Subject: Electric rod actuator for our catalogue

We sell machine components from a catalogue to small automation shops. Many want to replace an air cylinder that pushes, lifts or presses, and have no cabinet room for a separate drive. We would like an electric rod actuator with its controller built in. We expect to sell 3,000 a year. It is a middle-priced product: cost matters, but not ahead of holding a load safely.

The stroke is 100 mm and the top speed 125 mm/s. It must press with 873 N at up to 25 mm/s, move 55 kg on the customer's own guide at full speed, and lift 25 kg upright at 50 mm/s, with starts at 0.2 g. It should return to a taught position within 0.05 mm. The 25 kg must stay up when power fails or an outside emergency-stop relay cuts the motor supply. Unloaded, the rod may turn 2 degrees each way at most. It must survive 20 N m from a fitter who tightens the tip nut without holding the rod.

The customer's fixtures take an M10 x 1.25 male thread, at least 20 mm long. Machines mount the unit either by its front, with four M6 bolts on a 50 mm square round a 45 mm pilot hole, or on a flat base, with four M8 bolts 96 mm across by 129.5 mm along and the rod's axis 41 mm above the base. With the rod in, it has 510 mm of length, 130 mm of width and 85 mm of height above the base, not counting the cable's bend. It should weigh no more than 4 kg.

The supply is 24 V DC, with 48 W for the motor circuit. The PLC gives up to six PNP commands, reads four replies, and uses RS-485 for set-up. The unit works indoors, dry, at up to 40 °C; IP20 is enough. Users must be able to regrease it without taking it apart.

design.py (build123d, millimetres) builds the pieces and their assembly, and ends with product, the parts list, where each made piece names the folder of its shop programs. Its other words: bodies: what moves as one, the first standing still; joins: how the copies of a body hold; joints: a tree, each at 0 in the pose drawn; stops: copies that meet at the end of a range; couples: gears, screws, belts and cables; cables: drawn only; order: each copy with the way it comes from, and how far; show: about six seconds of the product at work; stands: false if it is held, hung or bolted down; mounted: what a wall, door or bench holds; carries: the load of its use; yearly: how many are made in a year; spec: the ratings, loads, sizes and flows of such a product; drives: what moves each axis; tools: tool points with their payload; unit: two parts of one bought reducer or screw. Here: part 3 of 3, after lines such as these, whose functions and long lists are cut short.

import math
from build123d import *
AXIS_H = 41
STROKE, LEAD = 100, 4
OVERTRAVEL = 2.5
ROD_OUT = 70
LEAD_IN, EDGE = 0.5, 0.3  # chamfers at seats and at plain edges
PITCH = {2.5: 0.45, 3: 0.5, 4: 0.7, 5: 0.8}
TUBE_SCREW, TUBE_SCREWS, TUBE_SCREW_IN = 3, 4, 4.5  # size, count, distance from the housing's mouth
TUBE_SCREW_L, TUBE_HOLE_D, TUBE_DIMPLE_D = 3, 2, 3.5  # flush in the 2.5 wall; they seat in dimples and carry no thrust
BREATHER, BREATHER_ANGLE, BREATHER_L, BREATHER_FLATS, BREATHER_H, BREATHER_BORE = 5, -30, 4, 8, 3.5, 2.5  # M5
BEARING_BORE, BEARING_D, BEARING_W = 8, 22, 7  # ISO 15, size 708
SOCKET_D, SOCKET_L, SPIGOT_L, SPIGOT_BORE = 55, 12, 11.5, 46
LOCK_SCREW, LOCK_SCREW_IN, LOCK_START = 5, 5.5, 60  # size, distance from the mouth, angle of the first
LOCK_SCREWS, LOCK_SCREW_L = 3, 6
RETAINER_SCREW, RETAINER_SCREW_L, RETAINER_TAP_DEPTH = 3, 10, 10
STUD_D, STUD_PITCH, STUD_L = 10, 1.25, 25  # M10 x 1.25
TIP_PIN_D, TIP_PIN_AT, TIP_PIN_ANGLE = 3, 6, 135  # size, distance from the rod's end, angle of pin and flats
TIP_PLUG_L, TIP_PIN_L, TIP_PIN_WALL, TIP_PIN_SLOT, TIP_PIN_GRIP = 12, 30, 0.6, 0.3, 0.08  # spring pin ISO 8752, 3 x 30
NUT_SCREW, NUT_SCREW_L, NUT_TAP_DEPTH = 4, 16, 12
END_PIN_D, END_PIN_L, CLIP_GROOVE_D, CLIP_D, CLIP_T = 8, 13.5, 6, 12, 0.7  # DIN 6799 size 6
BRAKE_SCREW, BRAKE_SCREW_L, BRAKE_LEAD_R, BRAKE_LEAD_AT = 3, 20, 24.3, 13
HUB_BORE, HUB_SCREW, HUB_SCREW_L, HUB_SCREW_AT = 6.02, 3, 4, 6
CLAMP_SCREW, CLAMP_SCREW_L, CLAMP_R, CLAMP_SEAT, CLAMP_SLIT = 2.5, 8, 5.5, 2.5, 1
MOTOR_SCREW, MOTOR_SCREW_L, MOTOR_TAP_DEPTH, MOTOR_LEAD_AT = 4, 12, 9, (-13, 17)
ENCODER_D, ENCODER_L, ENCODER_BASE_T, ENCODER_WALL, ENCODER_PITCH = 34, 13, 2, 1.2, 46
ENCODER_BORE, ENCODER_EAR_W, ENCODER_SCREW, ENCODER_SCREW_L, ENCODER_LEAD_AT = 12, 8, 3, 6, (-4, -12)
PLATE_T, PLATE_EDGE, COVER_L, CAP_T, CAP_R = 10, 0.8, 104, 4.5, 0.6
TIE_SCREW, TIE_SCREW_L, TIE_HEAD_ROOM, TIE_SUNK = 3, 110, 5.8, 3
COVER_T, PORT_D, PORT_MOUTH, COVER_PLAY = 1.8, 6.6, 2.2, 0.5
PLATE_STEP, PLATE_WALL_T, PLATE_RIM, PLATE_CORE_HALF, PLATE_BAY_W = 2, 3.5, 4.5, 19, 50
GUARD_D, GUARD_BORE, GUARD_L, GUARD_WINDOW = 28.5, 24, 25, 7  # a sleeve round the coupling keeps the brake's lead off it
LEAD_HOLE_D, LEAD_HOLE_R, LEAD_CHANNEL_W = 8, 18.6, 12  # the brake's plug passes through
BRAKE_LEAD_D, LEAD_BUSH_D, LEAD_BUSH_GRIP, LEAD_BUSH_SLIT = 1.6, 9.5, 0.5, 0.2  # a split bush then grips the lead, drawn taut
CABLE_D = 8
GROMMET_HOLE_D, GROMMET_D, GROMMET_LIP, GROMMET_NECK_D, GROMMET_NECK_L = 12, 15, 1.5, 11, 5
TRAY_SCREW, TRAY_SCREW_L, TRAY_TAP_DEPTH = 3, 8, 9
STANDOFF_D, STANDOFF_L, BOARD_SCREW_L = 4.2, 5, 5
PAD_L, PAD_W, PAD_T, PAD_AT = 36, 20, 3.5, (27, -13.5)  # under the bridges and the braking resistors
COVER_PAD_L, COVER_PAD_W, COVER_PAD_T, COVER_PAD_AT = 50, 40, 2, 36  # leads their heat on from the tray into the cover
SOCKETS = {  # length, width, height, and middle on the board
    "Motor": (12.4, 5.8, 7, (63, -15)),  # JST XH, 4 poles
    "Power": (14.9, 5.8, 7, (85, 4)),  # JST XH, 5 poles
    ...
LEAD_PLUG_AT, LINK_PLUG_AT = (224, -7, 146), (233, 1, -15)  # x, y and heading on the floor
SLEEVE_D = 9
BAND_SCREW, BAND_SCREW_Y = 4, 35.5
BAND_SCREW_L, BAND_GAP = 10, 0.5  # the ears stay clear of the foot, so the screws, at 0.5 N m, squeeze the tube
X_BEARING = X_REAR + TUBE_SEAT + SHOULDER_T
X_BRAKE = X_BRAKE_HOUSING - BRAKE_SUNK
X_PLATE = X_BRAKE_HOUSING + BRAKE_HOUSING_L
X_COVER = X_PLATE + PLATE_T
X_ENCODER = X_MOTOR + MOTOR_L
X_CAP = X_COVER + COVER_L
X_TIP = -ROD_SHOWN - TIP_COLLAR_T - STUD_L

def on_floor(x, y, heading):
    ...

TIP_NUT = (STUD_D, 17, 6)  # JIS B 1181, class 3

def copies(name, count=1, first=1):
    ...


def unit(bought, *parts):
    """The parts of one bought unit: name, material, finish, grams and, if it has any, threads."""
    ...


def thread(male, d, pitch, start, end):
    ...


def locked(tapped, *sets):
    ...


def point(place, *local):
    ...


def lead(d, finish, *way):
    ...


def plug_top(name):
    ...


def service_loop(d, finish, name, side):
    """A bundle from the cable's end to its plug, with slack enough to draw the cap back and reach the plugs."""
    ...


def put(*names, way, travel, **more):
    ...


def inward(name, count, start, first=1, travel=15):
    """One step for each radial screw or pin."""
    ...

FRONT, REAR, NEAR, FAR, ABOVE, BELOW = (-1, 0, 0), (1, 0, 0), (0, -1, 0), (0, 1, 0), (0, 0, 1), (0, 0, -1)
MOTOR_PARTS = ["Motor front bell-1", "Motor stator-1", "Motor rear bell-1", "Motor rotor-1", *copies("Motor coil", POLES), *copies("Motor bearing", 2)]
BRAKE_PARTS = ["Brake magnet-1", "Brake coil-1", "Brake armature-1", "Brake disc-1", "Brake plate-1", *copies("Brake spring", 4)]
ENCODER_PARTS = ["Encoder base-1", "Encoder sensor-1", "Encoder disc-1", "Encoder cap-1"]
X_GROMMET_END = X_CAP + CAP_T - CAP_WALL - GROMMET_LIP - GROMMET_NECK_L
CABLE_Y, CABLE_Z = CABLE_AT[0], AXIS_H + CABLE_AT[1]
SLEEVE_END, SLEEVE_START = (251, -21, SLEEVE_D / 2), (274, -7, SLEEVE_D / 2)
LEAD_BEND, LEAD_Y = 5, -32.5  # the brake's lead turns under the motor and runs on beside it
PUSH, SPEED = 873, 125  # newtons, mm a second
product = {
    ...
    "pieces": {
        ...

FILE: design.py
        **{piece: entry for name, series in (("Motor", "XH 4-pole 3 A"), ("Power", "XH 5-pole 3 A"), ("Signal", "PHD 12-pole 3 A"),
                                             ("Encoder", "PH 5-pole 2 A"), ("Brake", "PH 2-pole 2 A"))
           for part in ("socket", "plug") for piece, entry in unit(f"JST {series} {part}", (f"{name} {part}", "PA6", "white plastic", 0.6)).items()},
        **unit("16-pole cable plug 3 A", ("Lead plug", "PA6", "black plastic", 6)),
        **unit("3-pole cable plug", ("Link plug", "PA6", "#d8d2bc plastic", 0.5)),
        **unit("cable grommet with neck, 8 mm", ("Grommet", "rubber EPDM", "black rubber", 1)),
        **unit("nylon cable clamp clip 11 mm", ("Cable clamp", "PA6", "white plastic", 0.3)),
        **unit(f"self-adhesive thermal gap pad {PAD_L} x {PAD_W} x {PAD_T}, 3 W/mK", ("Thermal pad", "silicone", "blue rubber", 7)),
        **unit(f"self-adhesive thermal gap pad {COVER_PAD_L} x {COVER_PAD_W} x {COVER_PAD_T}, 3 W/mK, with a sliding film",
               ("Cover pad", "silicone", "blue rubber", 11)),
        **unit(f"long pan head machine screw M{TIE_SCREW} x {TIE_SCREW_L}",
               ("Tie screw", "cold-heading steel C10C", "zinc steel", 6.5, thread(True, TIE_SCREW, PITCH[TIE_SCREW], (0, 0, 20 - TIE_SCREW_L), (0, 0, -TIE_SCREW_L)))),
        **unit("flanged light pipe 3 mm", ("Light pipe", "PC", "clear", 0.1)),
        **unit(f"slotted spring pin ISO 8752 {TIP_PIN_D} x {TIP_PIN_L}", ("Tip pin", "stainless spring steel 301", "stainless steel", 1)),
        **unit("thin hexagon nut JIS B 1181 M10 x 1.25, 17 x 6",
               ("Tip nut", "cold-heading steel C10C", "zinc steel", 8, thread(False, STUD_D, STUD_PITCH, (0, 0, 0), (0, 0, TIP_NUT[2])))),
        "Tube screw": {"bought": f"ISO4026 M{TUBE_SCREW}x{TUBE_SCREW_L}", "finish": "stainless steel"},
        "Lock screw": {"bought": f"ISO4026 M{LOCK_SCREW}x{LOCK_SCREW_L}", "finish": "stainless steel"},
        "Hub screw": {"bought": f"ISO4026 M{HUB_SCREW}x{HUB_SCREW_L}"},
        "Carrier screw": {"bought": f"ISO4762 M{NUT_SCREW}x{NUT_SCREW_L}"},
        "Retainer screw": {"bought": f"ISO4762 M{RETAINER_SCREW}x{RETAINER_SCREW_L}"},
        "Brake screw": {"bought": f"ISO4762 M{BRAKE_SCREW}x{BRAKE_SCREW_L}"},
        "Clamp screw": {"bought": f"ISO4762 M{CLAMP_SCREW}x{CLAMP_SCREW_L}"},
        "Motor screw": {"bought": f"ISO4762 M{MOTOR_SCREW}x{MOTOR_SCREW_L}"},
        "Tray screw": {"bought": f"ISO4762 M{TRAY_SCREW}x{TRAY_SCREW_L}"},
        "Band screw": {"bought": f"ISO7380 M{BAND_SCREW}x{BAND_SCREW_L}", "finish": "stainless steel"},
        "Board screw": {"bought": f"ISO7045 M3x{BOARD_SCREW_L}"},
        "Encoder screw": {"bought": f"ISO7045 M{ENCODER_SCREW}x{ENCODER_SCREW_L}"},
        "Standoff": {"bought": f"STANDOFF M3x{STANDOFF_L}"},
        "E-clip": {"bought": f"DIN6799 {CLIP_GROOVE_D}"},
    },
    "bodies": {
        "frame": ["Bearing housing-1"],
        "rod": ["Rod-1", "Rod tip-1", "Tip pin-1", "Tip nut-1", "Nut carrier-1", "Wear ring-1", "Ball nut-1", *copies("Carrier screw", 4),
                *copies("Guide shoe", 2), "Grease nipple-1"],
        # The end bush is free on its pin, and may stand still in the rod while the screw turns
        "screw": ["Ball screw-1", *copies("Bearing inner ring", 2), "Spacer-1", "Locknut-1", "End bush-1", "E-clip-1", "Brake hub-1", "Hub screw-1",
                  "Brake disc-1", "Screw hub-1", "Spider-1", "Motor hub-1", *copies("Clamp screw", 2), "Motor rotor-1", "Encoder disc-1"],
    },
    "joins": [
        ["Rod bush-1", "Front housing-1", "press"], ["Wiper-1", "Front housing-1", "press"], ["Access plug-1", "Brake housing-1", "press"],
        ["Shaft seal-1", "Retainer-1", "press"], ["Grease nipple-1", "Nut carrier-1", "press"], ["Lead bush-1", "Motor plate-1", "press"],
        ["Tip pin-1", "Rod tip-1", "press"], ["Tip pin-1", "Rod-1", "press"], ["Encoder disc-1", "Motor rotor-1", "press"],
        *[[standoff, "Board tray-1", "press"] for standoff in copies("Standoff", 4)],
        ["Wear ring-1", "Nut carrier-1", "snap"], ["E-clip-1", "Ball screw-1", "snap"], ["Grommet-1", "End cap-1", "snap"],
        ["Grease plug-1", "Body tube-1", "snap"],
        ["Screw hub-1", "Ball screw-1", "clamp"], ["Motor hub-1", "Motor rotor-1", "clamp"], ["Cable clamp-1", "Grommet-1", "clamp"],
        *[[f"{name} socket-1", "Controller board-1", "solder"] for name in SOCKETS],
        # Each plug is held by its contacts and a friction lock, and pulls out by hand
        *[[f"{name} plug-1", f"{name} socket-1", "press"] for name in SOCKETS],
        ["Bumper-1", "Front housing-1", "glue"], ["Bumper-2", "Bearing housing-1", "glue"],
        ["Thermal pad-1", "Board tray-1", "glue"], ["Cover pad-1", "Board tray-1", "glue"], ["Light pipe-1", "End cap-1", "glue"],
        ["Rod tip-1", "Rod-1", "glue"], ["Rod-1", "Nut carrier-1", "glue"],
        # These threads have medium threadlocker, and still undo with a key or spanner
        *locked("Front housing-1", copies("Tube screw", TUBE_SCREWS), copies("Guide bar", 2)),
        *locked("Bearing housing-1", copies("Tube screw", TUBE_SCREWS, TUBE_SCREWS + 1), copies("Retainer screw", 4), copies("Lock screw", LOCK_SCREWS)),
        *locked("Brake housing-1", copies("Lock screw", LOCK_SCREWS, LOCK_SCREWS + 1)),
        *locked("Nut carrier-1", copies("Carrier screw", 4)),
        *locked("Foot-1", copies("Band screw", 2)), *locked("Foot-2", copies("Band screw", 2, 3)),
        ["Locknut-1", "Ball screw-1", "glue"], ["Hub screw-1", "Brake hub-1", "glue"],
    ],
    "joints": [
        {"name": "rod", "type": "slide", "on": "frame", "moves": "rod", "at": [0, 0, AXIS_H], "axis": list(FRONT),
         "range": [-ROD_OUT - OVERTRAVEL, STROKE - ROD_OUT + OVERTRAVEL]},
        {"name": "screw", "type": "hinge", "on": "frame", "moves": "screw", "at": [X_BEARING + BEARING_W, 0, AXIS_H], "axis": list(REAR)},
    ],
    "stops": [
        {"joint": "rod", "at": -ROD_OUT - OVERTRAVEL, "between": ["Nut carrier-1", "Bumper-2"]},
        {"joint": "rod", "at": STROKE - ROD_OUT + OVERTRAVEL, "between": ["Nut carrier-1", "Bumper-1"]},
    ],
    "couples": [{"follows": "screw", "drive": "rod", "ratio": 360 / LEAD, "between": ["Ball screw-1", "Ball nut-1"], "unit": True}],
    # 873 N takes 0.62 N m of the motor's 1.2 N m, and 125 mm/s is 1,875 rpm.
    # Force falls with speed: from 24 V and 48 W it is 873 N up to 30 mm/s, 390 N at 80 mm/s and 230 N at 125 mm/s.
    # So, at 0.2 g, 25 kg rise at up to 70 mm/s and 7 kg at full speed.
    # The motor holds the push force. The brake is for the upright payload: 0.5 N m against the 0.14 N m of 25 kg.
    "drives": [{"joint": "rod", "by": ["Motor stator-1", "Motor rotor-1"], "rated": PUSH, "peak": PUSH, "speed": SPEED, "brake": True}],
    # 55 kg lie on an outside guide, not on the tip; upright, the rod lifts 25 kg
    "tools": [{"on": "Rod tip-1", "at": [X_TIP, 0, AXIS_H], "payload_kg": 55}],
    "carries": [{"on": ["Rod tip-1"], "newtons": PUSH, "way": list(REAR)}],

    # Rails, all from the user's 24 V DC supply through the lead plug and the power bundle to J1:
    #   motor power, 24 V 2 A, through the user's emergency stop relay; fuse F1, 3 A; rail RUN, then diode D9 to the motor bus VM
    #   control power, 24 V 0.5 A, always on; fuse F2, 1 A; from it 5 V 0.2 A (U4) and 3.3 V 0.1 A (U5)
    # Motor: two phases of 2 A from the bridges in U2 (65 V, 3 A, 0.3 ohm), through J3 and the motor lead.
    #   U2 loses 3.6 W at most, hot; two pads and the tray lead that into the cover over 2.6 K/W, and the chip stays under 110 C.
    # Braking energy: above 29 V the comparator U3 and Q3 switch 27 ohms across VM, 30 W against the 28 W of 25 kg at full speed.
    # Brake: 24 V 0.15 A from RUN by the high-side switch Q2, or from the release wire, through J5 and the brake lead; it closes without power.
    # Emergency stop: D9 keeps the generating motor off RUN, so the open relay takes the brake's supply and puts U2 to sleep,
    #   both without the processor. A fault of U2 closes the brake too, and the suppressor D10 lets it close fast.
    # While the controller U1 is in reset, pull-downs keep the brake closed, and the bridges and the RS-485 driver off.
    # Encoder: 5 V, with A, B and Z to the controller U1, through J4 and the encoder lead.
    # Six filtered PNP inputs of 4 mA, four PNP outputs (U7) made short-proof by F3 and a resistor, and RS-485 (U6): through J2 and the signal bundle;
    #   RS-485 passes the suppressor D18, and ends in the link plug.
    # No fan, limit switch or stop button is part of the actuator.
    "cables": [
        lead(CABLE_D, "black rubber",
             ((X_GROMMET_END, CABLE_Y, CABLE_Z), REAR), ((X_CAP + CAP_T + GROMMET_LIP, CABLE_Y, CABLE_Z), REAR), ((445, 54, CABLE_Z), FAR),
             ((417, 84, CABLE_Z), FRONT), ((330, 82, 16), (-1, -0.2, -0.45)), ((287, 36, CABLE_D / 2), NEAR),
             ((287, 22, CABLE_D / 2), NEAR), (SLEEVE_START, (-0.75, -0.66, 0))),
        lead(SLEEVE_D, "black rubber", (SLEEVE_START, (-0.75, -0.66, 0)), (SLEEVE_END, (-1, -0.3, 0))),
        *[lead(2, finish, ((SLEEVE_END[0], SLEEVE_END[1] + y, z), (-1, -0.2, 0)), ((238, -15 + y, z), (-0.7, 0.7, 0)),
               ((LEAD_PLUG_AT[0] + y * 0.7 - 1, LEAD_PLUG_AT[1] + y - 1.5, z), (-1, 0.15, 0)))
          for finish, y, z in (("#d09060 plastic", -1, 3), ("#a06858 plastic", 1, 3), ("#b07860 plastic", 0, 5))],
        lead(1.5, "#d8d2bc plastic", (point(on_floor(*LEAD_PLUG_AT), 0, -6, 3), (1, 0.3, 0)), ((*LINK_PLUG_AT[:2], 3), (1, 0.5, 0))),
        service_loop(3.2, "red plastic", "Power", 1),
        service_loop(4, "grey plastic", "Signal", -1),
        lead(3, "blue plastic", ((X_ENCODER, MOTOR_LEAD_AT[0], AXIS_H + MOTOR_LEAD_AT[1]), REAR), (plug_top("Motor"), NEAR)),
        lead(2.4, "black plastic", ((X_ENCODER + ENCODER_L, ENCODER_LEAD_AT[0], AXIS_H + ENCODER_LEAD_AT[1]), REAR),
             ((plug_top("Encoder")[0], ENCODER_LEAD_AT[0] - 10, AXIS_H + ENCODER_LEAD_AT[1]), NEAR), (plug_top("Encoder"), NEAR)),
        lead(BRAKE_LEAD_D, "yellow plastic", ((X_BRAKE + BRAKE_LEAD_AT, -BRAKE_LEAD_R, AXIS_H), REAR), ((X_PLATE - GUARD_L, -BRAKE_LEAD_R, AXIS_H), REAR),
             ((X_PLATE - SPIGOT_L / 2, -LEAD_HOLE_R, AXIS_H), REAR), ((X_COVER - LEAD_BEND, -LEAD_HOLE_R, AXIS_H), REAR),
             ((X_COVER, -LEAD_HOLE_R - LEAD_BEND, AXIS_H), NEAR), ((X_COVER, LEAD_Y + LEAD_BEND, AXIS_H), NEAR),
             ((X_COVER + LEAD_BEND, LEAD_Y, AXIS_H), REAR), ((X_ENCODER - 20, LEAD_Y, AXIS_H), REAR), (plug_top("Brake"), REAR)),
    ],
    "order": [
        {"put": ["Bearing housing-1"]},
        put("Bearing outer ring-1", "Bearing inner ring-1", way=REAR, travel=45),
        put("Bearing outer ring-2", "Bearing inner ring-2", way=REAR, travel=40),
        {"group": "retainer", "steps": [{"put": ["Retainer-1"]}, put("Shaft seal-1", way=REAR, travel=10)]},
        put("@retainer", way=REAR, travel=30),
        put(copies("Retainer screw", 4), way=REAR, travel=35),
        put("Bumper-2", way=FRONT, travel=20),
        {"group": "screw and rod", "steps": [
            {"put": ["Ball screw-1", "Ball nut-1"]},
            put("Nut carrier-1", way=FRONT, travel=135),
            put(copies("Carrier screw", 4), way=REAR, travel=30),
            put("Grease nipple-1", way=FAR, travel=15),
            *inward("Guide shoe", 2, 90),
            put("Wear ring-1", way=FRONT, travel=125),
            put("End bush-1", way=FRONT, travel=20),
            put("E-clip-1", way=NEAR, travel=20),
            put("Rod-1", way=FRONT, travel=70),
        ]},
        put("@screw and rod", way=FRONT, travel=260),
        put("Spacer-1", way=REAR, travel=60),
        put("Locknut-1", way=REAR, travel=55),
        {"group": "front end", "steps": [
            {"put": ["Front housing-1"]},
            put("Rod bush-1", way=REAR, travel=40),
            put("Wiper-1", way=FRONT, travel=10),
            put("Bumper-1", way=REAR, travel=20),
            put("Body tube-1", way=REAR, travel=20),
            *inward("Tube screw", TUBE_SCREWS, 0),
            *inward("Breather", 1, BREATHER_ANGLE),
        ]},
        put("@front end", way=FRONT, travel=325),
        # The set screws, run in lightly, clock both housings, and a pin through the grease port clocks the carrier.
        # Each bar is then guided by its seat in the bearing housing; the set screws are tightened last.
        *inward("Tube screw", TUBE_SCREWS, 0, TUBE_SCREWS + 1),
        *[put(bar, way=REAR, travel=240) for bar in copies("Guide bar", 2)],
        put("Grease plug-1", way=FAR, travel=10),
        put("Rod tip-1", way=FRONT, travel=25),
        *inward("Tip pin", 1, TIP_PIN_ANGLE, travel=35),
        put("Tip nut-1", way=FRONT, travel=30),
        put("Brake hub-1", way=REAR, travel=40),
        *inward("Hub screw", 1, 0),
        {"group": "brake", "steps": [
            {"put": ["Brake housing-1"]},
            put(BRAKE_PARTS, way=REAR, travel=60),
            put(copies("Brake screw", 3), way=REAR, travel=60),
        ]},
        put("@brake", way=REAR, travel=50),
        *inward("Lock screw", LOCK_SCREWS, LOCK_START),
        # The brake's lead goes straight through the bare plate, and is drawn taut and gripped before the motor covers its channel.
        put("Motor plate-1", way=REAR, travel=30),
        *inward("Lock screw", LOCK_SCREWS, LOCK_START, LOCK_SCREWS + 1),
        put("Lead bush-1", way=REAR, travel=15),
        {"group": "motor", "steps": [
            {"put": MOTOR_PARTS},
            put("Motor hub-1", way=FRONT, travel=15),
            put("Clamp screw-2", way=ABOVE, travel=35),
            put("Spider-1", way=FRONT, travel=15),
            put("Screw hub-1", way=FRONT, travel=15),
            put(ENCODER_PARTS, way=REAR, travel=15),
            put(copies("Encoder screw", 2), way=REAR, travel=20),
        ]},
        put("@motor", way=REAR, travel=45),
        put(copies("Motor screw", 4), way=REAR, travel=75),
        put("Clamp screw-1", way=FAR, travel=45),
        put("Access plug-1", way=FAR, travel=10),
        {"group": "controller", "steps": [
            {"put": ["Board tray-1"]},
            put(copies("Standoff", 4), way=NEAR, travel=10),
            put("Thermal pad-1", way=FAR, travel=20),
            put("Cover pad-1", way=NEAR, travel=10),
            {"group": "board", "steps": [
                {"put": ["Controller board-1"]},
                put([f"{name} socket-1" for name in SOCKETS], way=FAR, travel=10),
            ]},
            put("@board", way=FAR, travel=20),
            put(copies("Board screw", 4), way=FAR, travel=20),
        ]},
        put("@controller", way=NEAR, travel=25),
        put(copies("Tray screw", 2), way=REAR, travel=110),
        put("Motor plug-1", "Encoder plug-1", way=FAR, travel=8),
        {"put": ["Brake plug-1"], "path": [[-6.5, 0, 0], [0, 7, 0], [0, 0, 45]]},
        # The cover slides on clear of its pad, and closes on it only over the plate's step.
        {"put": ["Motor cover-1"], "path": [[PLATE_STEP + LEAD_IN, 0, 0], [0, -COVER_PLAY, 0], [115, 0, 0]]},
        {"put": ["Signal plug-1"], "path": [[0, 20, 0], [45, 0, 0]]},
        {"put": ["Power plug-1"], "path": [[0, 20, 0], [35, 0, 0]]},
        # The cable goes through the grommet before its contacts enter these two plugs, so cap and cable are one spare part
        {"group": "cap", "steps": [
            {"put": ["End cap-1"]},
            put("Light pipe-1", way=REAR, travel=15),
            put("Grommet-1", way=REAR, travel=15),
            put("Cable clamp-1", way=FRONT, travel=10),
        ]},
        put("@cap", way=REAR, travel=20),
        put(copies("Tie screw", 4), way=REAR, travel=120),
        put(copies("Foot", 2), way=BELOW, travel=45),
        put(copies("Band", 2), way=ABOVE, travel=35),
        put(copies("Band screw", 4), way=ABOVE, travel=35),
        put("Lead plug-1", "Link plug-1", way=NEAR, travel=70),  # both hang on the cable and arrive with it
    ],
    "show": [
        {"move": {"rod": -ROD_OUT}, "seconds": 1.2},
        {"move": {"rod": STROKE - ROD_OUT}, "seconds": 1.5},
        {"move": {"rod": STROKE / 2 - ROD_OUT}, "seconds": 1},
        {"move": {"rod": -ROD_OUT}, "seconds": 1},
        {"move": {"rod": 0}, "seconds": 1.3},
    ],
    "stands": False,
    "mounted": copies("Foot", 2),
    "spec": {
        "grams": 3180, "volts": 24, "watts": 48, "ip": 20,
        "loads": [{"on": "Rod tip-1", "newtons": PUSH, "way": list(way), "at": [X_TIP, 0, AXIS_H]} for way in (REAR, FRONT)],
    },
}
